Hello,

We run pallet stores and want a driverless robot that fetches Euro pallets from waiting stations and carries them to others. People walk the same aisles. We expect to take 150 robots a year.

The pallets are 1200 x 800 x 144 mm, with two fork channels 227.5 mm wide and 372.5 mm between their middles. Each station holds a pallet by its outer bottom boards, on ledges 30 mm thick, with its underside 360 mm above the floor and 950 mm clear between the legs. The entry end is open. The robot must collect and set down pallets there without help.

A loaded pallet weighs up to 1000 kg, and its centre of mass can be 1.3 m above the floor. We need 2.4 m/s in the aisles and 20 mm/s when lifting. One charge must last an 8-hour shift of about 13 km and 50 pallets. Floors are dry but dusty, at 5 to 40 °C, with 2 % ramps that start from level floor and edges of 4 mm.

The robot may be at most 1550 mm long and weigh 230 kg. It must turn on the spot in a 1.9 m aisle.

Our docks charge at 48 V and 50 A. Their two contacts sit 134 mm above the floor, 406 mm between middles, and each needs a landing of at least 95 x 28 mm.

From full speed it must stop within 3.5 m. It must also stop if it touches someone, and anyone at any corner must be able to stop it. A power failure must not let the load sink. A technician must be able to lock out the battery without tools while a pallet is aboard. We will have it assessed to ISO 3691-4.

Regards,
Warehouse engineering

---

**What a waiting pallet dictates**

The underside of the waiting pallet is at 360 mm and the roof of its fork channels is 100 mm higher, at 460 mm. The robot has to enter below the pallet, reach past 460 mm and drive out with the pallet clear of the ledges. I set the lifting faces at 340 mm when down and give them 160 mm of stroke. They touch at 460 mm and end at 500 mm, 40 mm clear.

Carrying the pallet on the raised lift would put a tall load on slender posts at 2.4 m/s. The lift therefore lowers it onto rubber patches on a fixed deck, at 298.5 mm. The lift works only at stations, and the frame carries the load in travel.

Two beams, 180 mm wide, run in the channels. They span 105 to 285 mm from the centreline, and the channels span 72.5 to 300 mm. That leaves 15 mm on the outer side, which sets how well the robot must line up.

**Lifting without filling the middle**

A scissor lift is the obvious choice. Folded to 60 mm with 600 mm arms it stands at 5.7°, and starting 9.81 kN needs 9.81 / tan 5.7° = 98 kN of push. It would also take the battery's place. Four posts, two under each beam, leave the middle free.

Each post is a push tube on a Tr 26 x 3 lead screw, with a 30 mm guide rod beside it for side forces. Ball screws waste less but run back under load. This thread has a lead angle of 2.2° and locks at any friction above 0.04, so a power failure or a broken chain leaves the load where it is.

The price is an efficiency of about 0.27. Each screw needs 2450 N x 3 mm / (2π x 0.27) = 4.3 N m, at 400 rpm for 20 mm/s. One 06B chain turns all four and keeps the beams level. Through an 8:1 gearbox the motor gives 2.4 of its 3.2 N m, at 3200 of 3500 rpm. The chain's tightest span pulls 4 x 4.3 N m / 25.9 mm = 660 N.

Welding cannot place four screws and guides accurately. Their seats are welded on with stock, then faced and bored in one set-up of the finished frame. Two dowels set each guide true to its screw.

**Grip, empty and full**

Drive wheels fixed between four castors would lose the floor where a 2 % ramp starts: 5 mm there, plus a 4 mm edge. Sprung wheels would have to press with 1560 N / 0.4 = 3.9 kN to brake a full load down a ramp, and that would lift an empty robot, which weighs 2.0 kN.

I join each drive wheel to the front castor on its side by a rocking arm, pivoted 200 mm ahead of the wheel. With a centred load the tyres then carry about 297/697 = 43 % of the weight. Two degrees of rock let a wheel stand 12 mm above or below the castors, against the 9 mm needed.

The arm is 12 mm S355 plate. With a loaded tyre pushed sideways at 1.5 kN, bending alone would give a 10 mm plate 165 MPa at the arm's lightening hole. With torsion I estimate about 300 MPa, which is close to the steel's 355. A broken arm could tip the load, and 12 mm brings this down to 300 x (10/12)² = 208 MPa, for 0.6 kg more an arm. It leaves a gap of 11 mm to the web.

**Driving and stopping**

A 200 mm wheel at 2.4 m/s turns at 229 rpm, which through 15:1 is 3440 of the motor's 3500 rpm. The two drives give 900 N continuously. A 2 % ramp with 1.5 % rolling resistance takes 1206 kg x 9.81 x 0.035 = 410 N.

Dropping the brakes at full speed would make the stop depend on the load. The drives instead ramp down at 1.1 m/s², watched by a safety controller on separate encoder channels. That takes 2.6 m, or about 2.9 m with delays. Down a ramp it needs 1560 N of the drives' 1600 N peak. The spring brakes, 2 x 6 N m x 15 / 0.1 m = 1800 N, then hold the robot.

**A frame round the battery**

Two Z-shaped webs of 4 mm S235 run the length of the frame. S355 channels between them carry the lift, and end bulkheads close the frame. At 150 a year, laser-cut, bent and welded sheet needs no dies of its own.

At worst the load stands on the four corner patches, with 2.45 kN on each. A slanting rib under each corner sees 2450 N x 147 mm / (5 x 87² / 6 mm³) = 57 MPa at its root. A web keeps only 113 mm of depth over the drive's opening, and sees about 50 MPa there.

A 40 x 30 x 4 mm S355 tube props the middle of the 5 mm aluminium deck plate. If a load stands on the middle of its pallet, I estimate 7 kN there: 7000 x 502 / 4 over 3560 mm³ gives 247 MPa.

The beams are sand-cast A356 with milled backs. Casting gives their pockets and pad seats without cutting 300 plates a year from solid.

**Skins, scanners and touch**

The cover is one shell of 1340 x 806 mm. An injection mould that large does not suit 150 a year, so cover and bumper are pressure formed from ABS sheet and routed. The cover's 10 mm holes sit round 8 mm spacers, so the shell can grow in the warmth. Pleated bellows keep dust off the posts.

Two 270° safety scanners at opposite corners look out through a slot round the body, with 5 m fields. The bumper floats on four rubber mounts with 28 mm of travel. Four inductive switches must each see a steel target, so a bumper that is pushed, sagging or missing stops the robot. A stop button stands at each corner.

**Power, leads and lock-out**

The battery is 48 V and 40 Ah, or 1920 Wh. Two copper plates, 107 x 33 mm, meet the dock; a contactor keeps them dead elsewhere. The main switch stands behind the right wall of the scanner slot. Its key sits in the slot, below the pallet's edge, and comes out only when it is off.

Leads run under the deck through windows with rubber edge guards, and hang in loops at the bogies. None crosses above the battery.

**Building and opening it**

The order is: welded frame, bogies, lift posts and chain, controllers, belly plate, battery, trays, panels, bumper, deck, cover, beams. All wiring is done before the cover goes on, and the cover carries nothing with a lead. With beams, cover, deck and cross tube off, the battery lifts straight out. A wheel comes off sideways once beams, cover, slot walls and wheel guard are off and the bumper is let down.

**Check against the brief**

- Pallet and station: the sizes fit. The beams pass at 340 mm, the deck and its fittings pass under the ledges with about 30 mm to spare, and the body is 860 mm wide between legs 950 mm apart. The 15 mm beside the beams is tight, and docking within it is to be tested.
- 1000 kg: to be tested. The pieces worked out above carry it as a steady load, the bogie arm under side load with an estimated 208 of its steel's 355 MPa. Side loads return at every turn, so the arm's fatigue at its hole and at the boss's weld must be worked out before release, as must the strength of the beams and the lift's shelves.
- 2.4 m/s and 20 mm/s: met by calculation.
- Load centre at 1.3 m: met by calculation for a centred load, missed for loads off centre. Even at 1.5 m the brakes' full force moves a centred weight 190 mm forward, and the pivots stand at 200 mm. At 1.3 m a load off centre has about 35 mm before the frame nods onto the arms' 2° stops. The blow of a full load on these must still be worked out, and outriggers and arms sized or cushioned to catch it. The model has only plain stops that aren't sized for it, and this holds up its release. Loads off centre are then to be tested.
- Stop within 3.5 m: to be tested, 2.9 m calculated. With a tall load, reversing down a ramp, the tyres need a friction of about 0.41, and dust may leave only 0.4. So a loaded robot goes down ramps front first, where braking presses the tyres down. The map in its computer allows no other way, and the robot turns on the level floor before the ramp.
- Stop on touch: to be tested. At a station speed of 0.15 m/s the stop would use 16 of the 18 mm that the bumper has left. The limit at stations is therefore 0.10 m/s, which shortens that stop by at least a third, to 11 mm at most, and costs some seconds a station.
- Stop button at every corner: met.
- 8-hour shift: to be tested. I estimate 1610 Wh for 15 km and 60 lifts.
- Ramps and edges: the tyres keep to the floor, with 12 mm of travel against 9. Starting against a 4 mm edge with a full load is to be tested: a pair of castors asks for 3.4 kN x 0.43 = 1.5 kN of the drives' 1.6 kN peak. On a ramp the slope adds 1206 kg x 9.81 x 0.02 = 0.24 kN, and the sum of 1.7 kN is more than the drives have. Larger castor wheels or stronger drives are needed for that.
- Length: met, 1400 of 1550 mm. Turning: met, a circle of 1.6 m in an aisle of 1.9 m.
- Mass: a first sum of the parts gives about 206 kg, which is under 230; to be weighed.
- Dock: to be tested, with 107 x 33 mm plates at the given places. They lie about 100 mm behind the bumper's front, so the dock's contacts must reach into the slot. Whether they do is still to be asked of the buyer; if not, the plates must come forward.
- Load held without power: met, by the screws, whose friction is about 0.1 where 0.04 locks them.
- Lock-out with a pallet aboard: met.
- Dust and 5 to 40 °C: to be tested.
- ISO 3691-4: to be assessed.

design.py (build123d, millimetres) builds the pieces and their assembly, and ends with product, the parts list, where each made piece names the folder of its shop programs. Its other words: bodies: what moves as one, the first standing still; joins: how the copies of a body hold; joints: a tree, each at 0 in the pose drawn; stops: copies that meet at the end of a range; couples: gears, screws, belts and cables; rolls: how it runs on the floor; cables: drawn only; order: each copy with the way it comes from, and how far; show: about six seconds of the product at work; along: threaded on before the wire is fixed; slings: cloth or cord fast to two bodies; carries: the load of its use; yearly: how many are made in a year; spec: the ratings, loads, sizes and flows of such a product; drives: what moves each axis; tools: tool points with their payload. Part 1 of 4:

FILE: design.py
"""Pallet-lifting mobile robot: two driven wheels on bogies, four castors, and two beams on four self-locking lead screws.

x runs from the front (green lamp, charging plates) to the rear (key switch); the robot's left is -y.
"""
import functools
import math

from build123d import *


LOW = (Align.CENTER, Align.CENTER, Align.MIN)
UP, DOWN = (0, 0, 1), (0, 0, -1)
SIDES = (-1, 1)
CORNERS = [(-1, -1), (1, -1), (-1, 1), (1, 1)]  # front left, rear left, front right, rear right
HALF_TURNS = [Rot(0, 0, 0), Rot(0, 0, 180)]  # rear, then front
CLEAR = {3: 3.4, 4: 4.5, 5: 5.5, 6: 6.6, 8: 9, 10: 11}  # clearance holes to ISO 273
SUNK = 2.24  # a countersunk head to ISO 10642, in diameters
CLINCH, WIDE_WASHER = 8.7, (5.3, 15, 1)  # the hole of a self-clinching nut M6; a large washer M5 to ISO 7093

# ---- Bumper
LENGTH, WIDTH, BUMPER_CORNER = 1400, 860, 47
BUMPER_BOTTOM, BAND_BOTTOM, BUMPER_SEAM, BAND_TOP, BUMPER_TOP = 20, 39, 42, 76, 108
BUMPER_DRAFT, BUMPER_SLOPE, BUMPER_CORNER_SLOPE, PAN_SLOPE = 2, 40, 50, 58
SHELL_WALL, TRIM = 4, 12  # TRIM: how far a formed wall runs on past its rim
RIDGE_R, VALLEY_R = 7, 10  # on the outside of all formed shells
SIDE_NOTCH_X, SIDE_NOTCH_FLANK, SIDE_NOTCH_BACK, SIDE_STEP_Y, SIDE_STEP_TOP = 141, 30, 401, 411, 73
LIP_X, LIP_Y, LIP_T = 143, (382, 408), 1.5  # a strip on the shell, across the top of each side notch
END_NOTCH_Y, END_NOTCH_FLANK, END_NOTCH_BACK, END_STEP_X = 109, 16, 672, 687
BUMPER_TRAVEL = 28  # along and across, until the mouth of the shell meets the frame
PAN_MOUTH, MOUTH_R = (606, 383, 30), 10  # half length, half width and corner of the opening in the pan
RAIL_L, RAIL_W, RAIL_H, RAIL_WALL, RAIL_Y = 1200, 15, 30, 1.5, 388  # a steel tube stiffens each side
TAPE_W, TAPE_T = RAIL_W - 4 * RAIL_WALL, 1.6  # on the flat of each rail; it gives by the 1 that the shell grows at either end in 40 C
TAPE_Z, BOND = BUMPER_TOP - SHELL_WALL - TAPE_T, 0.2  # BOND: the adhesive's line behind lenses and strikers
LAMP_Z, LAMP_H, LAMP_R, CORNER_LAMP_W, LIGHT_BAR_W = 58, 21, 1, 52, 192
SLOT_CUTTER, SLOT_INSIDE = 25, 9  # a window's round ends, and how far their centres lie inside the band
LENS_T, LENS_RIM, LENS_POCKET, LENS_POCKET_R, LENS_HOLE, LENS_PLAY = 15, 3, 3, 3.5, 9, 0.3
LENS_STEP = SHELL_WALL + BOND
CORNER_LENS_W, BAR_LENS_W, LAMP_BOARD_H, LAMP_SCREW_IN, BOARD_T = 60, 208, 26, 4.5, 1.6

# ---- Top cover
COVER_X, COVER_Y, COVER_CORNER, COVER_RIM, DECK_Z = 670, 403, 50, 160, 295
COVER_DRAFT, COVER_BEVEL = 1.5, 4.5
FACET_WAY, FACET_RISE, FACET_AT = 27, 48.5, (566, 391.5, 288)
RECESS_X, RECESS_Y, RECESS_FLANK, RECESS_BEVEL_Y, RECESS_BEVEL, RECESS_RIM = 147, 386, 24, 368, 52, 184
END_RECESS_X, END_RECESS_Y, END_RECESS_FLANK, RAMP_X, RAMP_Y, RAMP_RISE, RAMP_SIDE, RIDGE_Y = 657, 124, 55, 598, 118, 84, 60, 15
RECESS_CUT_SLOPE, PANEL_CUT_Y, PANEL_CUT_SLOPE, PANEL_CUT_Z = 30, 227, 60, 205
DIAL_X, DIAL_Z, DIAL_HOLE, DIAL_TOP = 640, 258, 46, 20
DIAL_W, DIAL_H, DIAL_FOOT, DIAL_T, DIAL_SCREWS = 68, 50, 56, 2, [(-46, 253), (46, 253)]  # its bracket on the end bulkhead
STOP_X, STOP_Y = 625.5, 335.5
PANEL_HOLE, PANEL_NOTCH, PANEL_NOTCH_TOP = 22.3, 3.2, 24.1  # to IEC 60947-5-1
STOP_WINDOW = [(-33, 18, 9), (33, 18, 9), (0, -29, 17)]  # corners of the yellow field about the button: across, up, radius
STOP_PLATE_LAP, STOP_PLATE_T, STOP_GAP = 5, 4, 2
STOP_NECK, STOP_TAIL, STOP_SCREWS = 60, 40, [(-18, 25), (18, 25)]  # the yellow plate's flange under the deck plate
AERIAL_AT, AERIAL_HOLE, AERIAL_WELL = (632, -205), 12.5, 32
SHELL_HOLE, COVER_SPACER = 10, (5.3, 8, SHELL_WALL)  # the cover's screws clamp on brass spacers
COVER_SCREWS = [(x, y) for x in (-150, 150) for y in (-205, 205)]  # under the beams

# ---- Beams, about their own middle: v runs outward
BEAM_Y, BEAM_Z, BEAM_T, BEAM_BEVEL, BEAM_DRAFT, BEAM_R = 195, 326, 18, 7, 3, 22
BEAM_OUTLINE = [(295, -90), (536, -25), (547, 4), (524, 90)]
POCKET_X, POCKET_HALF, POCKET_V, POCKET_FLANK, POCKET_FLOOR, POCKET_BREAK, POCKET_FALL, POCKET_FILLET = 162, 50, -27, 26, 9, 49, 3, 3
BEAM_STEP, BEAM_STEP_SLOPE, TIP_STEP = 1.5, 45, 21  # a shallow step runs along the floor of each pocket, and another TIP_STEP inside each end
PAD_SEAT, PAD_RIM, PAD_T, PAD_R = 2.5, 13, 2.5, 11
END_PAD = [(301, 60), (344, -31), (499, 9), (487, 60)]
MIDDLE_PAD = [(-31, 57), (-87, -51), (87, -51), (31, 57)]
STUD_D, STUD_PITCH, STUD_H, STUD_TURN = 22, 30, 1, 15
EDGE_H, EDGE_WALL, EDGE_SET_BACK = 20, 8, 3
BEAM_SCREW_STEP = (21, 40)  # from the middle screw of each row of three to the outer one
DECK_CORNER_PAD = [(434, 386), (466, 320), (581, 320), (548, 386)]
DECK_SIDE_PAD = [(-104, 353), (-68, 300), (68, 300), (104, 353)]
DECK_END_PAD = [(522, -74), (584, -100), (584, 100), (522, 74)]
DECK_MIDDLE_PAD = [(-60, -45), (60, -45), (60, 45), (-60, 45)]

# ---- Lift
STROKE, RAISED = 160, 10  # RAISED: how far the beams stand above their lowest
POST_Y, ROD_X, SCREW_X = 207, 259, 342
BELLOWS_X, BELLOWS_L, BELLOWS_W, BELLOWS_R = 308, 160, 92, 40
FOLDS, FOLD_DEPTH, FOLD_WALL, BELLOWS_LIP, BELLOWS_SEAT = 10, 14, 0.5, 2, 12  # the folds open to 255, and the top of the stroke takes 199
DECK_GAP = 3  # round each post head, so that cover and deck lift off over it
SHELF_T, LOWER_SHELF, UPPER_SHELF, SHELF_X, BULKHEAD_X = 5, 53, 256, (250, 220), 405  # tops of the shelves, their reach, the back
SHELF_BEND = 1.5  # the inside radius for S355, in thicknesses
BED_W, BED_T, BED_SPOT, GUIDE_SEAT_D, GUIDE_SEAT_H = 96, 8, 88, 16, 6  # welded seats of screws and guides, all faced in one set-up of the welded frame
SEAT_STOCK, RIB_Y, RIB_T = 2, 154, 4  # what is faced off the seats; the outer face of the rib between the shelves
BED_Z, GUIDE_Z = LOWER_SHELF + BED_T, UPPER_SHELF + GUIDE_SEAT_H
# Tr 26 x 3 to DIN 103 has a lead angle of 2.2 degrees: it locks at any friction over 0.04, at rest or running, so each post holds its own load without chain or brake.
SCREW_D, LEAD, JOURNAL, SHOULDER_Z, SCREW_TOP = 26, 3, 17, 83, 308
NUT_D, NUT_L, NUT_FLANGE, NUT_FLANGE_T, NUT_Z = 40, 51, 62, 10, 92 + RAISED  # a flanged steel nut, lined with bronze
NUT_PCD, TUBE_D, TUBE_BORE, TUBE_FOOT, TUBE_TOP, TUBE_PCD = 51, 52, 36, 14, 13, 44
BEARING_D, BEARING_W, BEARING_GAP = 40, 12, 3  # 7203
BEARING_SPACER, END_WASHER = (17.1, 24, BEARING_GAP), (6.6, 22, 3)  # bore, outside and thickness
SEAT_D, JOURNAL_FIT, BUSH_FIT = BEARING_D - 0.02, 0.01, 0.06  # N7 in the housing, k5 on the screw, and a wrapped bush's oversize
HOUSING_D, HOUSING_PILOT, HOUSING_FLANGE, HOUSING_FLANGE_T, HOUSING_PCD = 52, 56, 86, 7, 74
ROD_D, ROD_SPIGOT, ROD_SPIGOT_L, ROD_PCD, DISC_D, DISC_T = 30, 12, 8, 22, 38, 6
SLEEVE_D, SLEEVE_PILOT, SLEEVE_FLANGE, SLEEVE_FLANGE_T, SLEEVE_PCD, BUSH_D, BUSH_L = 42, 40, 62, 8, 53, 34, 30
GUIDE_L, GUIDE_W, GUIDE_T, GUIDE_PITCH = 172, 104, 5, (152, 84)
DOWEL_X, DOWEL_D, DOWEL_L = 296, 6, 10  # two dowels set each guide true to its screw: their holes are reamed in the set-up that bores the screw's seat
PILOT_FIT, WELD_PLAY = 0.02, 1  # off the pilots of housing and sleeve, in their H7 bores; how far a welded shelf may lie off those bores
HEAD_W, HEAD_T, HEAD_R = 96, 10, 8
CHAIN_Z, CHAIN_PITCH, ROLLER_D, TEETH, TOOTH_W, TIP_D, HUB_D = 38, 9.525, 6.35, 17, 5.3, 55.3, 34  # 06B-1
CHAIN_INSIDE, CHAIN_OUTSIDE, CHAIN_PIN_D, CHAIN_PIN_L = 5.72, 10.8, 3.28, 13.5  # to ISO 606
LIFT_MOTOR_AT, IDLER_AT, IDLER_SLOT = (340, 0), (280, -12), (261, 283)  # the slot takes up 25 of chain, more than two links
CHAIN_SWITCH_AT = (368, 56)  # it looks down on the chain's front span
CHAIN_SWITCH_Z = CHAIN_Z + CHAIN_PIN_L / 2 + 1  # 1 over the pins: a chain that has sagged by 2, or lies on the belly plate 6 away, is out of its reach
LIFT_RATIO, LIFT_FLANGE, LIFT_PCD, LIFT_GEAR_D, LIFT_GEAR_H, LIFT_MOTOR_H = 8, 84, 100, 70, 70, 160
LIFT_MOTOR_TURN = 45  # so that a driver passes the motor's flange to the screws of the gearbox
STRIP_L, STRIP_W, STRIP_T, STRIP_SCREWS = 400, 14, 5, [(-150, 0), (150, 0)]  # the wear strips under the pins of the chain's long spans
STRIP_RAMP, STRIP_RAMP_H, STRIP_WELL, STRIP_FLOOR = 30, 3, 9, 2.3  # the screws' heads lie in wells, 0.5 under the chain
STRIP_SLIDE = 3  # one screw fixes a strip; the other, drawn only snug, stands in a slot so much longer, as the acetal outgrows the steel by 0.9 in 40 C
STRIP_Y = POST_Y + 25
SENSE_L, SENSE_GAP, SENSE_LEAD = 48, 2, 3  # a flush inductive switch M12: length, the gap that is set of its 4, and its overlap at the stop
LIMIT_Z = (NUT_Z - RAISED + SENSE_LEAD, NUT_Z - RAISED + STROKE + SENSE_LEAD)  # they see the lead nut's steel flange

# ---- Frame
BELLY_Z, BELLY_T, DECK_T = 22, 4, 5
FRAME_TOP, FRAME_BOTTOM = DECK_Z - SHELL_WALL - DECK_T, BELLY_Z + BELLY_T
WEB_Y, WEB_T, WEB_TOP_FLANGE, WEB_FOOT_FLANGE, MOTOR_SLOT, FRONT_ARCH = 264, 4, 300, 240, 65, 160
FLANGE_END, FLANGE_RELIEF = 550, 8  # the top flange ends in a round relief, so that no crack starts there
END_X, END_T, END_Y, END_FOOT_Z, END_FOOT_X, END_FOOT_Y = 588, 4, 285, 67, 648, 308
BRACKET_T, BRACKET_W, CHEEK_Y = 4, 100, 328
BRACKET_FOOT, BRACKET_LEG_Z, BRACKET_TOP, BRACKET_FLANGE_Y = 66, 156, 255, 296  # the legs reach the web above the bogie arm, and the flanges hang outside it
PIVOT_RIB_W, WELD_CLIP = 32, 6  # WELD_CLIP: off the corners of gussets and ribs, to clear bends and welds and to drain
OUTRIGGER_X, OUTRIGGER_WAY, OUTRIGGER_T, OUTRIGGER_L, OUTRIGGER_Z = 403, 40, 5, 175, 190  # from where the lift bulkhead meets the web, slantwise under a corner patch
OUTRIGGER_HEEL, OUTRIGGER_TIP, LIFTING_EYE = 45, 24, (95, 254, 24)  # the level part of its lower edge; its depth at the tip; place and diameter
STAY_T, STAY_Z, STAY_ARM, STAY_LEG, STAY_FLANGE, STAY_HOLE = 3, 192, 28, 22, 26, 17  # the stays of the slot's walls reach over the bogies
ARCH_W, ARCH_Z, ARCH_TOP, ARCH_WING = 120, 216, 268, 160
ARCH_SCREWS = [(x, z) for x in (-30, 30) for z in (230, 254)]
CROSS_W, CROSS_H, CROSS_WALL, CROSS_HOLES = 40, 30, 4, (6, 12)  # holes for a screw, and for its head and the driver
CLEAT_L, CLEAT_W, CLEAT_T, DROP_IN = 40, 26, 6, 4  # cross tube and trays lie on cleats, and end DROP_IN short of each web
CLEAT_Y = WEB_Y - CLEAT_W / 2
TRAY_X, TRAY_Z, TRAY_T, TRAY_HOLE = (410, 555), 176, 5, 7
TRAY_SCREWS = [(x, side * CLEAT_Y) for side in SIDES for x in (430, 535)]
BELLY_SCREWS = [(sx * x, sy * 251) for sx, sy in CORNERS for x in (90, 240, 385)]
DECK_SCREWS = [(sx * x, sy * 287) for sx, sy in CORNERS for x in (95, 340, 510)] + [(sx * 571, sy * 130) for sx, sy in CORNERS]
END_WINDOW, END_ARCH, HARNESS_WAY = (66, 240, 212, 264, 15), (-235, 235, -20, 84, 6), (-146, 146, 100, DECK_Z, 25)  # cable ways: from, to, floor, top, radius
CORNER_WINDOW, WEB_WINDOW, LOW_WINDOW = (455, 518, 212, 264, 12), (245, 312, 85, 228, 20), (85, 150, 55, 108, 15)
GUARD_WALL, GUARD_LIP = 1.5, 3  # the rubber section on their edges

# ---- Scanner slot
SLOT_Y, SLOT_BOTTOM, SLOT_TOP, SLOT_T, LEDGE_X, LEDGE_Y = 374, 111, 158, 2, 667, 399
CHANNEL_END, CHANNEL_TIP, SCAN_Z = 490, 600, 134
SEAM_X, SEAM = 130, 1  # the wall of the slot is a sheet of its own before each wheel
GUARD_SCREWS, STAY_SCREWS = [(x, SCAN_Z) for x in (-150, -100, 100, 150)], [(-540, SCAN_Z), (334, SCAN_Z)]
SLIT_X, SLIT_H = 350, 18  # the scanner looks along the side through a slit, as the wheel keeps the wall outside its axis
LEDGE_SCREWS = [(y, 98) for y in (-200, 0, 200)]
PANEL_X, PANEL_Y, PANEL_TOP = 651, 232, 212
PANEL_SCREWS = [(-177, 186), (177, 186)]
CAMERA_L, CAMERA_H, CAMERA_X, TRIPOD, TRIPOD_DEEP = 90, 25, 620, 6.35, 8.5  # it stands on its 1/4-20 socket
FRONT_CAMERAS, REAR_CAMERAS = [(-110, 171, 14), (110, 176, 14)], [(0, 174, 10)]  # across, height and height of the slot
BUTTONS, SERVICE_AT, SENSOR_AT = [(-135, 187), (135, 187)], (-82, 189), (0, 188)
PLATE_Y, PLATE_Z, PLATE_L, PLATE_H, PLATE_T, INSULATOR_T, INSULATOR_SCREW = 203, 134, 107, 33, 4, 3, 62
TERMINALS, PLATE_SCREWS, PLATE_WINDOW = [(-30, 5), (30, 5)], [(-36, -10), (36, -10)], (90, 32, 6)
FERRULE = (5.3, 10, INSULATOR_T)  # a brass spacer, so that each terminal clamps metal on metal
SOCKET_AT, SOCKET_SCREW = (205, 134), 26
SCANNER_AT, SCANNER_D, SCANNER_TOP, SCANNER_BACK = (605, -346), 86, 200, 530
SCANNER_SCREWS = [(x, SCANNER_AT[1] + y) for x in (540, 564) for y in (-23, 23)]
SCANNER_WEB_SCREWS = [(540, 226), (564, 226)]
MOUNT_X, MOUNT_Y, MOUNT_D, MOUNT_H, MOUNT_STUD, MOUNT_HOLE, MOUNT_WELL = 628, 255, 20, 40, 18, 6, 14  # rubber mounts of the bumper
SWITCH_Y, STRIKER_SCREW_Y, STRIKER_L, STRIKER_T = 295, 228, 96, 3
STRIKER_HEEL, STRIKER_KNEE, STRIKER_RISE, STRIKER_TOP = 611, 665, 35, 72  # it lies on the pan's floor, climbs its slope and stands behind the shell's band
STRIKER_Z = BUMPER_BOTTOM + SHELL_WALL
TARGET_D, TARGET_H = 8, 15  # what a bumper switch must see for the robot to run; the gap is set once the bumper hangs

# ---- Running gear
WHEEL_D, WHEEL_W, TRACK, TREAD = 200, 50, 650, 14
# The frame stands on the pivots and the rear castors, and the tyres carry 42 % of all weight. With a load whose centre is 1.5 m high,
# the brakes' full force moves the weight of frame and load to 190 before the middle, which is still behind the pivots.
# ROCK lets a wheel stand 12 above or below the castors, for floors with 2 % of slope and edges of 4; at its end the bumper's nose still clears the floor.
AXLE_Z, PIVOT_X, ROCK = WHEEL_D / 2, -200, 2
ARM_HOLES, ARM_HOLE = [(-125, AXLE_Z), (-275, 116)], 28
ARM_Y, ARM_T, ARM_RING, ARM_TOP = 279, 12, 150, 150
BOSS_D, BOSS_BORE, PIN_D, PIN_HEAD, PIN_HEAD_T, KEEPER = 45, 28, 25, 58, 6, 21
PIVOT_BUSH_L, PIVOT_FLANGE, PIVOT_FLANGE_T, END_PLAY = 21.5, 35, 1.5, 0.3
GEAR_RATIO, GEAR_D, GEAR_FLANGE, GEAR_FLANGE_T, GEAR_PCD, GEAR_IN, GEAR_OUT, WHEEL_PCD = 15, 110, 146, 10, 128, -29, 47, 62
MOTOR, MOTOR_L, MOTOR_PCD, MOTOR_SHAFT = 80, 115, 90, 19
KEY, KEY_L, SPROCKET_KEY_L, KEY_SEAT, KEY_WAY = 5, 14, 18, 3, 2.3  # DIN 6885: width, lengths, depth in the shaft and in the hub
MOTOR_KEY, MOTOR_KEY_L, MOTOR_KEY_SEAT, MOTOR_KEY_WAY = 6, 16, 3.5, 2.8
BRAKE_D, BRAKE_L, BRAKE_PCD, BRAKE_BORE, BRAKE_PLATE_T, BRAKE_THREAD = 87, 36, 72, 14, 2, 14
ENCODER_D, ENCODER_L, ENCODER_PCD = 44, 18, 52
CASTOR_X, CASTOR_Y, CASTOR_H, CASTOR_D, CASTOR_TRAIL, CASTOR_PITCH, CASTOR_PLATE_T, CASTOR_SEAT_T = 497, 270, 128, 100, 30, (80, 60), 4, 8

# ---- Electrics: length, width and height of each case
BATTERY, BATTERY_STEP, BATTERY_PLUG, LUG_T = (430, 170, 220), (50, 30), (34, 68, 26), 4
BATTERY_SCREWS = [(sx * 229, sy * 62) for sx, sy in CORNERS]
CONTROLLER, CONTROLLER_X, CONTROLLER_Z, EAR, EAR_T = (120, 90, 40), 170, 195, 7, 3
CONVERTER = (120, 80, 36)
COMPUTER, SAFETY, ROUTER = (105, 150, 55), (105, 90, 70), (100, 56, 30)
CONTACTOR, FUSE, BUSBAR, CHOPPER, RELAY = (62, 52, 60), (90, 36, 34), (105, 70, 36), (110, 56, 50), (70, 32, 30)
COMPUTER_Y, SAFETY_Y, SOUNDER_Y, BOARD_Y, ROUTER_Y = 165, 25, -37, -105, -215  # on the front tray
CONTACTOR_Y, BUSBAR_Y, CHOPPER_Y, RELAY_Y = (-35, 40, -180), 130, 212, -228  # on the rear tray
# The main switch and the fuses stand outside the right web, behind the wall of the scanner slot, where a pallet on the deck is not in the way.
MAIN_SWITCH, MAIN_SWITCH_X, FUSE_X, SWITCH_BRACKET_X, SWITCH_BRACKET_Y = (50, 44, 50), 348, 241, (174, 400), 316
MAIN_NECK, MAIN_NECK_L, MAIN_NECK_HOLE, MAIN_SHANK, MAIN_WING, TERMINAL_H = 22, 12, 26, (10, 20), (34, 8, 16), 10
OUTPUT_BOARD, BOARD_HOLE_IN, STANDOFF = (110, 100), 5, 10


def sin(angle):
    return math.sin(math.radians(angle))


def cos(angle):
    return math.cos(math.radians(angle))


def tan(angle):
    return math.tan(math.radians(angle))


def at(point, way=UP, across=None):
    """A place whose z points along way."""
    return Location(Plane(origin=point, x_dir=across, z_dir=way))


def ring(diameter, count, first=0):
    """Points on a bolt circle."""
    return [(diameter / 2 * cos(first + 360 * k / count), diameter / 2 * sin(first + 360 * k / count)) for k in range(count)]


def both_ways(half):
    """A closed outline from its half at +x."""
    return [*half, *[(-x, y) for x, y in reversed(half)]]


def octagon(x, y, corner):
    return both_ways([(x - corner, -y), (x, corner - y), (x, y - corner), (x - corner, y)])


def outline(points, radius=0):
    """A polygon with rounded corners."""
    if sum(a[0] * b[1] - a[1] * b[0] for a, b in zip(points, [*points[1:], points[0]])) < 0:
        points = points[::-1]
    with BuildSketch() as shape:
        Polygon(*points, align=None)
        if radius:
            fillet(shape.vertices(), radius)
    return shape.sketch


def window(x0, x1, y0, y1, radius=0):
    return outline([(x0, y0), (x1, y0), (x1, y1), (x0, y1)], radius)


def face_through(point, way, rise):
    """A flat face as (normal, distance): it looks toward the compass angle way, and rise above the level."""
    normal = Vector(cos(rise) * cos(way), cos(rise) * sin(way), sin(rise))
    return normal, normal.dot(Vector(point))


def bevel(one, other, depth):
    """The face that takes depth off the edge between two faces."""
    normal = one[0] + other[0]
    return normal.normalized(), (one[1] + other[1]) / normal.length - depth


def quarter(faces, low, high, shift, keep):
    """What lies behind all the faces (before them with Keep.TOP) when each is shifted outward, in the quarter at +x and +y."""
    with BuildPart() as block:
        with Locations((0, 0, low)):
            Box(LENGTH, WIDTH, high - low, align=Align.MIN)
        for normal, distance in faces:
            split(bisect_by=Plane(origin=normal * (distance + shift), z_dir=normal), keep=keep)
    return block.part


def rounded(core, radius):
    with BuildPart() as body:
        add(core)
        offset(amount=radius, kind=Kind.ARC)
    return body.part


def faceted(faces, recesses, low, high):
    """The core of a shell of flat faces, symmetric both ways, less its recesses; it lies a ridge's radius under the outside."""
    with BuildPart() as body:
        add(quarter(faces, low, high, -RIDGE_R, Keep.BOTTOM))
        for recess in recesses:
            add(rounded(quarter(recess, low, high, VALLEY_R, Keep.TOP), VALLEY_R + RIDGE_R), mode=Mode.SUBTRACT)
        mirror(about=Plane.XZ)
        mirror(about=Plane.YZ)
    return body.part


def formed(core, rim, keep):
    """The sheet drawn into a tool with rounded edges, and trimmed at the rim."""
    with BuildPart() as shell:
        add(rounded(core, RIDGE_R))
        add(rounded(core, RIDGE_R - SHELL_WALL), mode=Mode.SUBTRACT)
        split(bisect_by=Plane.XY.offset(rim), keep=keep)
    return shell.part


def folded(points, thick, bend=1):
    """The section of a bent sheet about its middle line; bend is the inside radius in thicknesses."""
    with BuildSketch() as section:
        with BuildLine():
            FilletPolyline(*points, radius=(bend + 0.5) * thick)
        trace(line_width=thick)
    return section.sketch.clean()


def turned(profile):
    """A round body from its half section, (radius, z) by corners."""
    with BuildPart() as part:
        with BuildSketch(Plane.XZ):
            add(outline(profile))
        revolve(axis=Axis.Z)
    return part.part


def rod(diameter, z0, z1, x=0, y=0):
    return Pos(x, y, min(z0, z1)) * Solid.make_cylinder(diameter / 2, abs(z1 - z0))


def block(x0, x1, y0, y1, z0, z1):
    return Pos(min(x0, x1), min(y0, y1), min(z0, z1)) * Solid.make_box(abs(x1 - x0), abs(y1 - y0), abs(z1 - z0))


def holes(points, diameter):
    with BuildSketch() as circles:
        with Locations(*points):
            Circle(diameter / 2)
    return circles.sketch


def countersinks(points, z, size, under=0):
    """The room for countersunk screws whose heads lie flush at z, or so far under it."""
    head, shank = SUNK * size / 2 + under, CLEAR[size] / 2
    cutter = turned([(0, 0), (head, 0), (shank, shank - head), (shank, -3 * size), (0, -3 * size)])
    return [Pos(x, y, z) * cutter for x, y in points]


# ================================================================ Top cover

FACET = face_through(FACET_AT, FACET_WAY, FACET_RISE)


def cover_core():
    deck = face_through((0, 0, DECK_Z), 0, 90)
    side = face_through((0, COVER_Y, COVER_RIM), 90, COVER_DRAFT)
    end = face_through((COVER_X, 0, COVER_RIM), 0, COVER_DRAFT)
    corner = face_through((COVER_X, COVER_Y - COVER_CORNER, COVER_RIM), 45, COVER_DRAFT)
    faces = [deck, side, end, corner, FACET, bevel(deck, side, COVER_BEVEL), bevel(deck, end, COVER_BEVEL),
             bevel(deck, FACET, 2), bevel(side, FACET, 5), bevel(end, FACET, 3), bevel(corner, FACET, 2.5)]
    back = face_through((0, RECESS_Y, COVER_RIM), 90, COVER_DRAFT)
    back_bevel = face_through((0, RECESS_BEVEL_Y, DECK_Z), 90, RECESS_BEVEL)
    flank = face_through((RECESS_X, COVER_Y, COVER_RIM), 90 + RECESS_FLANK, COVER_DRAFT)
    panel = face_through((END_RECESS_X, 0, COVER_RIM), 0, COVER_DRAFT)
    panel_flank = face_through((COVER_X, END_RECESS_Y, COVER_RIM), -END_RECESS_FLANK, COVER_DRAFT)
    ramp = face_through((RAMP_X, 0, DECK_Z), 0, RAMP_RISE)
    ramp_sides = [face_through((0, RAMP_Y, DECK_Z), -90, RAMP_SIDE), face_through((0, RIDGE_Y, DECK_Z), 90, RAMP_SIDE)]
    recesses = [[back, flank], [back_bevel, flank], [panel, panel_flank], [ramp, *ramp_sides]]
    return faceted(faces, recesses, COVER_RIM - TRIM, DECK_Z + 10)


def stop_place(sx, sy):
    """On the inside of a corner facet, at the stop button: z outward, y up the slope."""
    normal, distance = FACET
    z = (distance - SHELL_WALL - normal.X * STOP_X - normal.Y * STOP_Y) / normal.Z
    way = Vector(sx * normal.X, sy * normal.Y, normal.Z)
    return at((sx * STOP_X, sy * STOP_Y, z), way, Vector(UP).cross(way))


STOPS = [stop_place(*corner) * Pos(0, 0, -STOP_GAP) for corner in CORNERS]  # on the yellow plates, which don't touch the cover
STOP_TILT = 90 - FACET_RISE
STOP_KNEE = (FRAME_TOP - STOP_PLATE_T / 2 * (1 - cos(STOP_TILT)) - STOPS[0].position.Z) / sin(STOP_TILT)  # up the slope, from the button to the bend
STOP_FLANGE = Pos(0, STOP_KNEE, -STOP_PLATE_T / 2) * Rot(-STOP_TILT, 0, 0)  # in the middle of the sheet: z up, y inward
STOP_BOLTS = [tuple((stop * STOP_FLANGE * Pos(x, y)).position)[:2] for stop in STOPS for x, y in STOP_SCREWS]


def round_triangle(more):
    """The yellow field's outline, grown by more."""
    (x, y, r), (_, tip, big) = STOP_WINDOW[1:]
    lean = math.degrees(math.atan2(y - tip, x) - math.acos((big - r) / math.hypot(x, y - tip)))
    r, big = r + more, big + more
    with BuildSketch() as shape:
        with BuildLine():
            foot = CenterArc((0, tip), big, -90, 90 + lean)
            shoulder = CenterArc((x, y), r, lean, 90 - lean)
            Line(foot @ 1, shoulder @ 0)
            Line(shoulder @ 1, (0, y + r))
            mirror(about=Plane.YZ)
        make_face()
    return shape.sketch


def head_plan(more=0):
    """A post head, grown by more: round like the bellows at its outer end."""
    with BuildSketch() as plan:
        with Locations((BELLOWS_X, 0)):
            Rectangle(BELLOWS_L + 2 * more, HEAD_W + 2 * more)
        fillet(plan.vertices().group_by(Axis.X)[-1], BELLOWS_R + more)
        fillet(plan.vertices().group_by(Axis.X)[0], HEAD_R + more)
    return plan.sketch


PAIRS = [Pos(0, sy * POST_Y) * Rot(0, 0, 90 - 90 * sx) for sx, sy in CORNERS]  # x runs outward through a guide rod and its screw


def bellows_openings():
    with BuildSketch() as openings:
        with Locations(*PAIRS):
            add(head_plan(DECK_GAP))
    return openings.sketch


RECESS_CUT = both_ways([(RECESS_X, COVER_RIM), (RECESS_X - (RECESS_RIM - COVER_RIM) / tan(RECESS_CUT_SLOPE), RECESS_RIM)])
PANEL_CUT = both_ways([(PANEL_CUT_Y, COVER_RIM), (PANEL_CUT_Y - (PANEL_CUT_Z - COVER_RIM) / tan(PANEL_CUT_SLOPE), PANEL_CUT_Z)])


def make_top_cover():
    """It carries nothing that has a lead, and lifts straight off over the stop buttons once the key is drawn."""
    with BuildPart() as cover:
        add(formed(cover_core(), COVER_RIM, Keep.TOP))
        with BuildSketch(Plane.XZ):  # the rim rises in the side recesses
            add(outline(RECESS_CUT))
        extrude(amount=WIDTH, both=True, mode=Mode.SUBTRACT)
        with BuildSketch(Plane.YZ):  # and over the end panels, below the key switch and the lamp
            add(outline(PANEL_CUT))
            with Locations((0, DIAL_Z)):
                Circle(DIAL_HOLE / 2)
        extrude(amount=LENGTH, both=True, mode=Mode.SUBTRACT)
        with BuildSketch(*[Plane(stop_place(*corner)) for corner in CORNERS]):
            add(round_triangle(0))
        extrude(amount=2 * SHELL_WALL, mode=Mode.SUBTRACT)
        with BuildSketch(Plane.XY.offset(DECK_Z)):
            add(bellows_openings())
            with Locations(AERIAL_AT):
                Circle(AERIAL_WELL / 2)
            with Locations(*COVER_SCREWS):
                Circle(SHELL_HOLE / 2)  # with room for the shell to grow in the warmth
        extrude(amount=-2 * SHELL_WALL, mode=Mode.SUBTRACT)
    return cover.part


def panel_hole():
    """With the notch that keeps a switch from turning."""
    with BuildSketch() as hole:
        Circle(PANEL_HOLE / 2)
        add(window(-PANEL_NOTCH / 2, PANEL_NOTCH / 2, 0, PANEL_NOTCH_TOP - PANEL_HOLE / 2))
    return hole.sketch


def make_stop_plate():
    """A steel bracket, screwed under the deck plate; its face shows in the cover's window."""
    middle, tail = -STOP_PLATE_T / 2, (STOP_FLANGE * Pos(0, STOP_TAIL)).position
    with BuildPart() as plate:
        with BuildSketch(Plane.YZ):
            add(folded([(-STOP_NECK, middle), (STOP_KNEE, middle), (tail.Y, tail.Z)], STOP_PLATE_T))
        extrude(amount=STOP_NECK, both=True)
        with BuildSketch():
            add([round_triangle(STOP_PLATE_LAP), window(-STOP_NECK / 2, STOP_NECK / 2, 0, STOP_KNEE + STOP_TAIL)])
            add(panel_hole(), mode=Mode.SUBTRACT)
        extrude(amount=-STOP_TAIL, mode=Mode.INTERSECT)
        with BuildSketch(Plane(STOP_FLANGE)):
            add(holes(STOP_SCREWS, 5))
        extrude(amount=STOP_PLATE_T, both=True, mode=Mode.SUBTRACT)
    return plate.part


def make_dial_plate():
    """A hat on the end bulkhead, which holds the key switch or the green lamp behind the cover's hole: z outward, y up."""
    leg, face, foot = (DIAL_W - DIAL_T) / 2, -DIAL_T / 2, END_X + END_T + DIAL_T / 2 - DIAL_X
    with BuildPart() as plate:
        with BuildSketch(Plane.XZ.offset(-DIAL_TOP)):
            add(folded(both_ways([(DIAL_FOOT, foot), (leg, foot), (leg, face)]), DIAL_T))
        extrude(amount=DIAL_H, dir=(0, -1, 0))
        with BuildSketch():
            add([panel_hole(), holes([(y, z - DIAL_Z) for y, z in DIAL_SCREWS], CLEAR[4])])
        extrude(amount=foot - DIAL_T, mode=Mode.SUBTRACT)
    return plate.part


# ================================================================ Bumper

BAND_POINTS = {0: (LENGTH / 2, 0), 90: (0, WIDTH / 2), 45: (LENGTH / 2, WIDTH / 2 - BUMPER_CORNER)}  # by the way each band looks


def notch_flanks(rise):
    return (face_through((SIDE_NOTCH_X, WIDTH / 2, BUMPER_SEAM), 90 + SIDE_NOTCH_FLANK, rise),
            face_through((LENGTH / 2, END_NOTCH_Y, BUMPER_SEAM), END_NOTCH_FLANK - 90, rise))


def band_faces(point, way, edge_z, draft, slope):
    """An upright band, and the slope that leaves it at edge_z."""
    back = (edge_z - BUMPER_SEAM) * tan(draft)
    edge = (point[0] - back * cos(way), point[1] - back * sin(way), edge_z)
    return [face_through(edge, way, draft), face_through(edge, way, slope)]


def bumper_core():
    faces = [face_through((0, 0, BUMPER_TOP), 0, 90)]
    for way, point in BAND_POINTS.items():
        faces += band_faces(point, way, BAND_TOP, BUMPER_DRAFT, BUMPER_CORNER_SLOPE if way == 45 else BUMPER_SLOPE)
    side_flank, end_flank = notch_flanks(BUMPER_DRAFT)
    side_back = face_through((0, SIDE_NOTCH_BACK - 1, BUMPER_TOP), 90, BUMPER_DRAFT)
    end_back = face_through((END_NOTCH_BACK - 1, 0, BUMPER_TOP), 0, BUMPER_DRAFT)
    recesses = [[side_flank, side_back, step] for step in band_faces((0, SIDE_STEP_Y), 90, SIDE_STEP_TOP, BUMPER_DRAFT, BUMPER_SLOPE)]
    recesses += [[end_flank, end_back, step] for step in band_faces((END_STEP_X, 0), 0, BAND_TOP, BUMPER_DRAFT, BUMPER_SLOPE)]
    return faceted(faces, recesses, BUMPER_SEAM - TRIM, BUMPER_TOP + 10)


def pan_core():
    faces = [face_through((0, 0, BUMPER_BOTTOM), 0, -90)]
    for way, point in BAND_POINTS.items():
        faces += band_faces(point, way, BAND_BOTTOM, -BUMPER_DRAFT, -PAN_SLOPE)
    side_flank, end_flank = notch_flanks(-BUMPER_DRAFT)
    recesses = [[side_flank, step] for step in band_faces((0, SIDE_STEP_Y), 90, BAND_BOTTOM, -BUMPER_DRAFT, -PAN_SLOPE)]
    recesses += [[end_flank, step] for step in band_faces((END_STEP_X, 0), 0, BAND_BOTTOM, -BUMPER_DRAFT, -PAN_SLOPE)]
    return faceted(faces, recesses, BUMPER_BOTTOM - 10, BUMPER_SEAM + TRIM)


def lamp_place(x, y, way):
    """On the outside of a band, at the lamps' height: z outward, y up."""
    back = (LAMP_Z - BUMPER_SEAM) * tan(BUMPER_DRAFT)
    return at((x - back * cos(way), y - back * sin(way), LAMP_Z), face_through((0, 0, 0), way, BUMPER_DRAFT)[0], (-sin(way), cos(way), 0))


CORNER_LAMPS = [lamp_place(sx * (LENGTH - BUMPER_CORNER) / 2, sy * (WIDTH - BUMPER_CORNER) / 2, math.degrees(math.atan2(sy, sx))) for sx, sy in CORNERS]
LIGHT_BARS = [lamp_place(sx * END_STEP_X, 0, 90 - 90 * sx) for sx in SIDES]


def lamp_slot(place, width):
    """The ends of a window's slot in plan; it flares to the inside."""
    half = width / 2 - math.sqrt((SLOT_CUTTER / 2) ** 2 - SLOT_INSIDE ** 2)
    return [tuple((place * Pos(side * half, 0, -SLOT_INSIDE)).position)[:2] for side in SIDES]


LAMP_SLOTS = [lamp_slot(place, CORNER_LAMP_W) for place in CORNER_LAMPS] + [lamp_slot(place, LIGHT_BAR_W) for place in LIGHT_BARS]


def shell_mouth():
    """Its ends stop on the end ledges and its shoulders on the edges of the end bulkheads; at each corner it passes round the bulkhead's foot."""
    end, shoulder, corner, side = END_X + END_T + SLOT_T + BUMPER_TRAVEL, END_FOOT_Y + BUMPER_TRAVEL, END_FOOT_X + 6, RAIL_Y - RAIL_W / 2 - 0.5
    points = [(end, 205), (corner, 225), (corner, shoulder), (555, shoulder), (530, side)]
    return outline(both_ways([(x, -y) for x, y in reversed(points)] + points), MOUTH_R)


def make_bumper_shell():
    with BuildPart() as shell:
        add(formed(bumper_core(), BUMPER_SEAM, Keep.TOP))
        with BuildSketch(Plane.XY.offset(BUMPER_TOP)):
            add(shell_mouth())
        extrude(amount=-2 * SHELL_WALL, mode=Mode.SUBTRACT)
        with BuildSketch(Plane.XY.offset(LAMP_Z)):  # the lamps' windows, with the round ends of a slot cutter
            for ends in LAMP_SLOTS:
                SlotArc(Edge.make_line(*ends), SLOT_CUTTER)
        extrude(amount=LAMP_H / 2, both=True, mode=Mode.SUBTRACT)
    return shell.part


PAN_WELLS = [(sx * MOUNT_X, sy * MOUNT_Y) for sx, sy in CORNERS]  # the heads of the mounts' screws lie in these, so that nothing hangs under the pan
PAN_SCREWS = [(sx * MOUNT_X, sy * y) for sx, sy in CORNERS for y in (STRIKER_SCREW_Y, SWITCH_Y)]


def make_bumper_pan():
    with BuildPart() as pan:
        add(formed(pan_core(), BUMPER_SEAM, Keep.BOTTOM))
        with BuildSketch(Plane.XY.offset(BUMPER_BOTTOM)):
            add([outline(octagon(*PAN_MOUTH), MOUTH_R), holes(PAN_WELLS, MOUNT_WELL)])
        extrude(amount=2 * SHELL_WALL, mode=Mode.SUBTRACT)
        add([Rot(180, 0, 0) * sink for sink in countersinks(PAN_SCREWS, -BUMPER_BOTTOM, 4)], mode=Mode.SUBTRACT)
    return pan.part


def make_bumper_lip():
    with BuildPart() as lip:
        extrude(window(-LIP_X, LIP_X, *LIP_Y, 2), amount=LIP_T)
    return lip.part


def box_section(width, high, wall):
    with BuildSketch() as section:
        RectangleRounded(width, high, 2 * wall)
        RectangleRounded(width - 2 * wall, high - 2 * wall, wall, mode=Mode.SUBTRACT)
    return section.sketch


def make_bumper_rail():
    with BuildPart() as rail:
        with BuildSketch(Plane.YZ):
            add(box_section(RAIL_W, RAIL_H, RAIL_WALL))
        extrude(amount=RAIL_L / 2, both=True)
    return rail.part


def make_rail_tape():
    with BuildPart() as tape:
        Box(RAIL_L, TAPE_W, TAPE_T, align=LOW)
    return tape.part


def lamp_screws(width):
    return [(side * (width / 2 - LAMP_SCREW_IN), 0) for side in SIDES]


def oblong(length, width, radius):
    return window(-length / 2, length / 2, -width / 2, width / 2, radius)


def lens_outlines(window_width, width):
    """The face fills the window, the rim is glued behind it, and the LEDs look into the pocket."""
    return (oblong(window_width - 2 * LENS_PLAY, LAMP_H - 2 * LENS_PLAY, LAMP_R), oblong(width, LAMP_H + 2 * LENS_RIM, 0.75 * (width - window_width)),
            oblong(width - 4 * LAMP_SCREW_IN, LAMP_H, LENS_POCKET_R))


def lens(window_width, width):
    face, rim, pocket = lens_outlines(window_width, width)
    with BuildPart() as part:
        extrude(face, amount=-LENS_STEP)
        extrude(Pos(0, 0, -LENS_STEP) * rim, amount=LENS_STEP - LENS_T)
        extrude(Pos(0, 0, -LENS_T) * pocket, amount=LENS_POCKET, mode=Mode.SUBTRACT)
        with Locations(*[(x, y, -LENS_T) for x, y in lamp_screws(width)]):
            Cylinder(3 / 2, LENS_HOLE, align=LOW, mode=Mode.SUBTRACT)
    return part.part


def make_corner_lens():
    return lens(CORNER_LAMP_W, CORNER_LENS_W)


def make_bar_lens():
    return lens(LIGHT_BAR_W, BAR_LENS_W)


def bare_board(length, width, holes):
    with BuildPart() as board:
        with BuildSketch():
            Rectangle(length, width)
            with Locations(*holes):
                Circle(3.2 / 2, mode=Mode.SUBTRACT)
        extrude(amount=BOARD_T)
    return board.part


def make_corner_board():
    return bare_board(CORNER_LENS_W, LAMP_BOARD_H, lamp_screws(CORNER_LENS_W))


def make_bar_board():
    return bare_board(BAR_LENS_W, LAMP_BOARD_H, lamp_screws(BAR_LENS_W))


# ================================================================ Beams and pads

BEAM_SCREWS = [(sx * (ROD_X + k * BEAM_SCREW_STEP[0]), POST_Y - BEAM_Y + k * BEAM_SCREW_STEP[1]) for sx in SIDES for k in (-1, 1)]
ROD_SCREWS = [(sx * ROD_X, POST_Y - BEAM_Y) for sx in SIDES]
BEAM_HOLE, COUNTERBORE, BEAM_SCREW_SINK, ROD_SCREW_SINK = 7, 12, 6.5, 11  # coarse holes, for the scatter of the welded frame


def mirrored(points):
    return [(-x, y) for x, y in points]


def beam_plan(inset=0):
    with BuildSketch() as plan:
        add(outline(both_ways(BEAM_OUTLINE), BEAM_R))
        if inset:
            offset(amount=-inset)
    return plan.sketch


def beam_casting():
    """The beam as it leaves the sand, less the stock on its underside."""
    (nose_x, nose_v), (heel_x, half) = BEAM_OUTLINE[-2:]
    step_run, end_way = BEAM_STEP / tan(BEAM_STEP_SLOPE), math.degrees(math.atan2(nose_x - heel_x, half - nose_v))
    spread = POCKET_HALF + (half + 30 - POCKET_V) * tan(POCKET_FLANK)
    with BuildPart() as pocket:
        with BuildSketch(Plane.XY.offset(BEAM_T)):
            add(outline(both_ways([(POCKET_HALF, POCKET_V), (spread, half + 30)]), 16))
        extrude(amount=-BEAM_T, taper=35)
        with BuildSketch(Plane.YZ):  # its floor steps down, and falls away to the outer edge
            foot, low = POCKET_BREAK + step_run, POCKET_FLOOR - BEAM_STEP
            add(outline([(-half, -1), (2 * half, -1), (2 * half, low - (2 * half - foot) * tan(POCKET_FALL)), (foot, low), (POCKET_BREAK, POCKET_FLOOR), (-half, POCKET_FLOOR)]))
        extrude(amount=2 * spread, both=True, mode=Mode.SUBTRACT)
        floor = pocket.faces().filter_by(lambda face: face.normal_at().Z < -0.65)
        fillet([edge for face in floor for edge in face.edges() if edge.center().Y < POCKET_BREAK - 1 or abs(edge.center().X) > 1], POCKET_FILLET)
    with BuildPart() as tips:
        with BuildSketch(Plane(origin=(nose_x, nose_v, BEAM_T), x_dir=(cos(end_way), sin(end_way), 0), z_dir=(sin(end_way), -cos(end_way), 0))):
            add(outline([(-TIP_STEP, 0), (step_run - TIP_STEP, -BEAM_STEP), (TIP_STEP, -BEAM_STEP), (TIP_STEP, 0)]))
        extrude(amount=2 * half, both=True)
        mirror(about=Plane.YZ)
    with BuildPart() as beam:
        extrude(beam_plan(), amount=BEAM_T, taper=BEAM_DRAFT)
        chamfer(beam.faces().sort_by(Axis.Z)[-1].edges(), BEAM_BEVEL)
        add(tips.part, mode=Mode.SUBTRACT)
        with Locations((-POCKET_X, 0), (POCKET_X, 0)):
            add(pocket.part, mode=Mode.SUBTRACT)
        for points in (END_PAD, mirrored(END_PAD), MIDDLE_PAD):  # raised seats of the pads
            with BuildSketch(Plane.XY.offset(BEAM_T)):
                add(outline(points, PAD_R))
                offset(amount=PAD_RIM)
            extrude(amount=PAD_SEAT, taper=55)
    return beam.part


def make_beam():
    with BuildPart() as beam:
        add(beam_casting())
        for points, sink in ((BEAM_SCREWS, BEAM_SCREW_SINK), (ROD_SCREWS, ROD_SCREW_SINK)):
            with Locations(*[(x, y, BEAM_T) for x, y in points]):
                CounterBoreHole(BEAM_HOLE / 2, COUNTERBORE / 2, sink)
    return beam.part


def make_beam_edge():
    """A strip from the roll, laid round under the beam."""
    with BuildPart() as edge:
        with BuildSketch():
            add(beam_plan(EDGE_SET_BACK))
            add(beam_plan(EDGE_SET_BACK + EDGE_WALL), mode=Mode.SUBTRACT)
        extrude(amount=-EDGE_H)
    return edge.part


def studded_pad(points, turn=0):
    """Rubber matting with coin studs in rows."""
    middle = [sum(p[k] for p in points) / len(points) for k in (0, 1)]
    with BuildPart() as pad:
        extrude(outline(points, PAD_R), amount=PAD_T)
        with BuildSketch(Plane.XY.offset(PAD_T)) as studs:
            with Locations(Location((*middle, 0), turn)):
                with GridLocations(STUD_PITCH, STUD_PITCH, 9, 7):
                    Circle(STUD_D / 2)
            add(outline(points, PAD_R), mode=Mode.INTERSECT)
        extrude([stud for stud in studs.sketch.faces() if stud.area > STUD_D * 3], amount=STUD_H, dir=UP)
    return pad.part


def make_end_pad_left():
    return studded_pad(END_PAD, STUD_TURN)

def make_end_pad_right():
    with BuildPart() as pad:
        mirror(make_end_pad_left(), about=Plane.YZ)
    return pad.part


def make_middle_pad():
    return studded_pad(MIDDLE_PAD)


def make_corner_patch_left():
    return studded_pad(DECK_CORNER_PAD)


def make_corner_patch_right():
    with BuildPart() as pad:
        mirror(make_corner_patch_left(), about=Plane.YZ)
    return pad.part


def make_side_patch():
    return studded_pad(DECK_SIDE_PAD)


def make_end_patch():
    return studded_pad(DECK_END_PAD)


def make_middle_patch():
    return studded_pad(DECK_MIDDLE_PAD)


# ================================================================ Frame

WEB_OUT = WEB_Y + WEB_T
END_OUT = END_X + END_T
CASTOR_SEAT = CASTOR_H + CASTOR_SEAT_T
TRAY_MIDDLE = sum(TRAY_X) / 2
SIDE_PLANE = Plane.XZ  # sketches on it are (x, z)
CHANNEL_SCREWS = GUARD_SCREWS + STAY_SCREWS
SHOULDER = FRAME_TOP - 2 * WEB_T - 1  # just under the bend of a top flange
CONTROLLER_SCREWS = [(sx * CONTROLLER_X, CONTROLLER_Z + sz * (CONTROLLER[0] / 2 + EAR)) for sx, sz in CORNERS]


def both_sides(opening):
    """A cable way and its mirror image."""
    near, far, *rest = opening
    return window(near, far, *rest) + window(-far, -near, *rest)


def web(side):
    """A side member of Z section: its foot takes the belly plate and its top the deck plate."""
    middle, foot, top = WEB_Y + WEB_T / 2, FRAME_BOTTOM + WEB_T / 2, FRAME_TOP - WEB_T / 2
    with BuildPart() as part:
        with BuildSketch(Plane.YZ):
            add(folded([(side * WEB_FOOT_FLANGE, foot), (side * middle, foot), (side * middle, top), (side * WEB_TOP_FLANGE, top)], WEB_T))
        extrude(amount=END_X, both=True)
        with BuildSketch(SIDE_PLANE):
            add(window(-LENGTH, -BULKHEAD_X, 0, FRONT_ARCH, 12))  # over the front castor
            add(window(BULKHEAD_X, LENGTH, 0, CASTOR_SEAT))  # on the rear castor's seat
            add(window(-MOTOR_SLOT, MOTOR_SLOT, -MOTOR_SLOT, AXLE_Z + MOTOR_SLOT + 8, MOTOR_SLOT - 10))
            add([both_sides(CORNER_WINDOW), both_sides(LOW_WINDOW), window(*WEB_WINDOW)])
            add(both_sides((FLANGE_END, LENGTH, SHOULDER - FLANGE_RELIEF, DECK_Z, FLANGE_RELIEF)))  # under the stop plates
            add(holes([(PIVOT_X, AXLE_Z)], PIN_D))
            add(holes(CONTROLLER_SCREWS, 4))
            add(holes([(-side * x, z) for x, z in SCANNER_WEB_SCREWS], 4))
            if side > 0:
                add(holes([(SCREW_X, z) for z in LIMIT_Z], 12))
        extrude(amount=WIDTH, both=True, mode=Mode.SUBTRACT)
        extrude(holes(BELLY_SCREWS, CLINCH), amount=FRAME_BOTTOM + WEB_T, mode=Mode.SUBTRACT)
        with BuildSketch(Plane.XY.offset(FRAME_TOP)):
            add(holes(DECK_SCREWS, CLINCH))
        extrude(amount=-WEB_T, mode=Mode.SUBTRACT)
    return part.part


def make_left_web():
    return web(-1)


def make_right_web():
    return web(1)


GUIDE_SCREWS = [(BELLOWS_X + sx * GUIDE_PITCH[0] / 2, sy * GUIDE_PITCH[1] / 2) for sx, sy in CORNERS]  # about a pair of posts
DOWELS = [(DOWEL_X, side * GUIDE_PITCH[1] / 2) for side in SIDES]


def idler_slot(width):
    with BuildSketch() as slot:
        SlotArc(Edge.make_line(*[(x, IDLER_AT[1]) for x in IDLER_SLOT]), width)
    return slot.sketch


def make_lift_bulkhead():
    """A channel between the webs: the screws stand on its lower shelf and the guides hang in its upper one."""
    back, low, high = BULKHEAD_X - SHELF_T / 2, LOWER_SHELF - SHELF_T / 2, UPPER_SHELF - SHELF_T / 2
    posts = [(0, side * POST_Y) for side in SIDES]
    with BuildPart() as part:
        with BuildSketch(SIDE_PLANE):
            add(folded([(SHELF_X[0], low), (back, low), (back, high), (SHELF_X[1], high)], SHELF_T, SHELF_BEND))
        extrude(amount=WEB_Y, both=True)
        with BuildSketch(Plane.YZ):
            add(window(*HARNESS_WAY))
            for side in SIDES:
                add(window(side * 178, side * 236, 100, 215, 20))
        extrude(amount=LENGTH, mode=Mode.SUBTRACT)
        with BuildSketch(Plane.XY.offset(UPPER_SHELF)):
            with Locations(*posts):
                add(holes([(SCREW_X, 0)], BED_SPOT))
                add(holes([(ROD_X, 0)], SLEEVE_FLANGE + 2 * WELD_PLAY + 0.5))
                add(window(ROD_X, SCREW_X, -SLEEVE_D / 2, SLEEVE_D / 2))
                add([holes(GUIDE_SCREWS, 6), holes(DOWELS, DOWEL_D + 2 * WELD_PLAY)])
            for side in SIDES:  # room for the upper limit switch
                add(window(SCREW_X - 8, SCREW_X + 8, side * POST_Y, side * WEB_OUT))
        extrude(amount=-SHELF_T, mode=Mode.SUBTRACT)
        with BuildSketch(Plane.XY.offset(LOWER_SHELF)):
            with Locations(*posts):
                add(holes([(ROD_X, 0)], DISC_D + 4))
                add(window(0, ROD_X, -DISC_D / 2 - 2, DISC_D / 2 + 2))
                with Locations((SCREW_X, 0)):
                    Circle(HOUSING_PILOT / 2 + WELD_PLAY)
                    add(holes(ring(HOUSING_PCD, 4, 45), 6))
            with Locations(LIFT_MOTOR_AT):
                Circle(HOUSING_PILOT / 2 + 0.1)
                add(holes(ring(LIFT_PCD, 4, 45), 5))
            add([idler_slot(CLEAR[10]), holes([CHAIN_SWITCH_AT], 12)])
            for side in SIDES:
                add(window(0, 360, side * 68, side * 146, 20))
        extrude(amount=-SHELF_T, mode=Mode.SUBTRACT)
    return part.part


def screw_seat_blank():
    with BuildPart() as blank:
        with BuildSketch():
            RectangleRounded(BED_W, BED_W, 6)
            Circle(HOUSING_PILOT / 2 - SEAT_STOCK, mode=Mode.SUBTRACT)
            add(holes(ring(HOUSING_PCD, 4, 45), 5), mode=Mode.SUBTRACT)
        extrude(amount=BED_T + SEAT_STOCK)
    return blank.part


def make_screw_seat():
    """A thick pad on the lower shelf, spot-faced and bored through the hole in the upper one."""
    with BuildPart() as seat:
        add(screw_seat_blank())
        add([rod(BED_SPOT, BED_T, BED_T + SEAT_STOCK), rod(HOUSING_PILOT, 0, BED_T)], mode=Mode.SUBTRACT)
    return seat.part


def make_guide_seat():
    return make_washer(5, GUIDE_SEAT_D, GUIDE_SEAT_H)


def make_dowel_seat():
    return make_washer(DOWEL_D, GUIDE_SEAT_D, GUIDE_SEAT_H)


def make_shelf_rib():
    """Drawn in the side view, (x, z): with web and bulkhead it boxes a screw's seat in on three sides, and ties the two shelves together."""
    toe, back, top, clip = SCREW_X - BED_W / 2, BULKHEAD_X - SHELF_T, UPPER_SHELF - SHELF_T, 10
    with BuildPart() as rib:
        with BuildSketch():
            add(outline([(toe, LOWER_SHELF), (back - clip, LOWER_SHELF), (back, LOWER_SHELF + clip), (back, top - clip), (back - clip, top), (SCREW_X, top), (toe, LOWER_SHELF + 35)]))
        extrude(amount=RIB_T)
    return rib.part


def make_cleat():
    with BuildPart() as cleat:
        with BuildSketch():
            RectangleRounded(CLEAT_L, CLEAT_W, 2)
            Circle(5 / 2, mode=Mode.SUBTRACT)
        extrude(amount=CLEAT_T)
    return cleat.part


def end_bulkhead(cut_outs):
    """The wall behind an end of the scanner slot. It stops short at -y, where the scanner hangs."""
    wall, foot, top = END_X + END_T / 2, END_FOOT_Z + END_T / 2, FRAME_TOP - END_T / 2
    outer, shoulder, reach, corner = END_FOOT_Y, SHOULDER, SLOT_Y - SLOT_T, 12
    with BuildPart() as part:
        with BuildSketch(SIDE_PLANE):
            add(folded([(END_X - 30, top), (wall, top), (wall, foot), (END_FOOT_X, foot)], END_T))
        extrude(amount=reach, both=True)
        with BuildSketch(Plane.YZ):
            add(outline([(-outer, 0), (outer, 0), (outer, SLOT_BOTTOM), (reach, SLOT_BOTTOM), (reach, SLOT_TOP), (END_Y, SLOT_TOP + 30), (END_Y, shoulder), (250, shoulder),
                         (250, DECK_Z), (-250, DECK_Z), (-250, shoulder), (-END_Y, shoulder), (-END_Y, SLOT_BOTTOM), (-outer, SLOT_BOTTOM)]))
            add([window(*END_ARCH), both_sides(END_WINDOW)], mode=Mode.SUBTRACT)
            add(holes(LEDGE_SCREWS + PANEL_SCREWS + DIAL_SCREWS, 4), mode=Mode.SUBTRACT)
            add(cut_outs, mode=Mode.SUBTRACT)
        extrude(amount=LENGTH, mode=Mode.INTERSECT)
        with BuildSketch(Plane.XY.offset(END_FOOT_Z)):
            for side in SIDES:
                add(outline([(END_FOOT_X, side * (outer - corner)), (END_FOOT_X, side * outer), (END_FOOT_X - corner, side * outer)]))
                add(holes([(MOUNT_X, side * MOUNT_Y)], CLEAR[6]))
                add(holes([(MOUNT_X, side * SWITCH_Y)], 12))
        extrude(amount=END_T, mode=Mode.SUBTRACT)
        with BuildSketch(Plane.XY.offset(FRAME_TOP)):
            add(holes(DECK_SCREWS, CLINCH))
        extrude(amount=-END_T, mode=Mode.SUBTRACT)
    return part.part


def make_front_bulkhead():
    with BuildSketch() as cut_outs:  # for the charging plates
        with Locations((-PLATE_Y, PLATE_Z), (PLATE_Y, PLATE_Z)):
            RectangleRounded(*PLATE_WINDOW)
            add(holes([(-INSULATOR_SCREW, 0), (INSULATOR_SCREW, 0)], 4))
    return end_bulkhead(cut_outs.sketch)


def make_rear_bulkhead():
    with BuildSketch() as cut_outs:  # for the charging socket
        with Locations(SOCKET_AT):
            SlotOverall(40, 20)
            add(holes([(-SOCKET_SCREW, 0), (SOCKET_SCREW, 0)], 4))
    return end_bulkhead(cut_outs.sketch)


def stand_off(width, out, thick):
    """The plan of a U that stands on a web."""
    x, y = width / 2 - thick / 2, out - thick / 2
    return folded([(-x, WEB_OUT), (-x, y), (x, y), (x, WEB_OUT)], thick)


def make_pivot_bracket():
    """Its cheek takes the outer end of the pivot pin. The legs run down beside the cheek as flanges, which carry the tyre's side force."""
    with BuildPart() as part:
        extrude(stand_off(BRACKET_W, CHEEK_Y + BRACKET_T, BRACKET_T), amount=BRACKET_TOP, dir=UP)
        with BuildSketch(Plane.YZ):
            add(window(0, WIDTH, BRACKET_FOOT, BRACKET_TOP))
            add(window(0, BRACKET_FLANGE_Y, 0, BRACKET_LEG_Z, 6), mode=Mode.SUBTRACT)
        extrude(amount=BRACKET_W, both=True, mode=Mode.INTERSECT)
        with BuildSketch(SIDE_PLANE):
            add([holes([(0, AXLE_Z)], PIN_D), holes([(0, AXLE_Z + KEEPER)], 4)])
        extrude(amount=WIDTH, both=True, mode=Mode.SUBTRACT)
    return part.part


def make_pivot_gusset():
    """Two of them close a pivot bracket to a box on its web."""
    half = BRACKET_W / 2 - BRACKET_T
    with BuildPart() as gusset:
        with BuildSketch() as plan:
            add(window(-half, half, WEB_OUT, CHEEK_Y))
            chamfer(plan.vertices(), WELD_CLIP)
        extrude(amount=BRACKET_T)
    return gusset.part


def make_pivot_rib():
    """Drawn in the end view, (y, z): it stands inside the web behind a pivot bracket's front leg, and hands the bracket's moment to the shelves of the lift bulkhead."""
    with BuildPart() as rib:
        with BuildSketch() as plan:
            add(window(WEB_Y - PIVOT_RIB_W, WEB_Y, LOWER_SHELF, UPPER_SHELF - SHELF_T))
            chamfer(plan.vertices().group_by(Axis.X)[-1], WELD_CLIP)
        extrude(amount=RIB_T / 2, both=True)
    return rib.part


GUARD_Y = SLOT_Y - SLOT_T - END_T  # the inside of a wheel guard
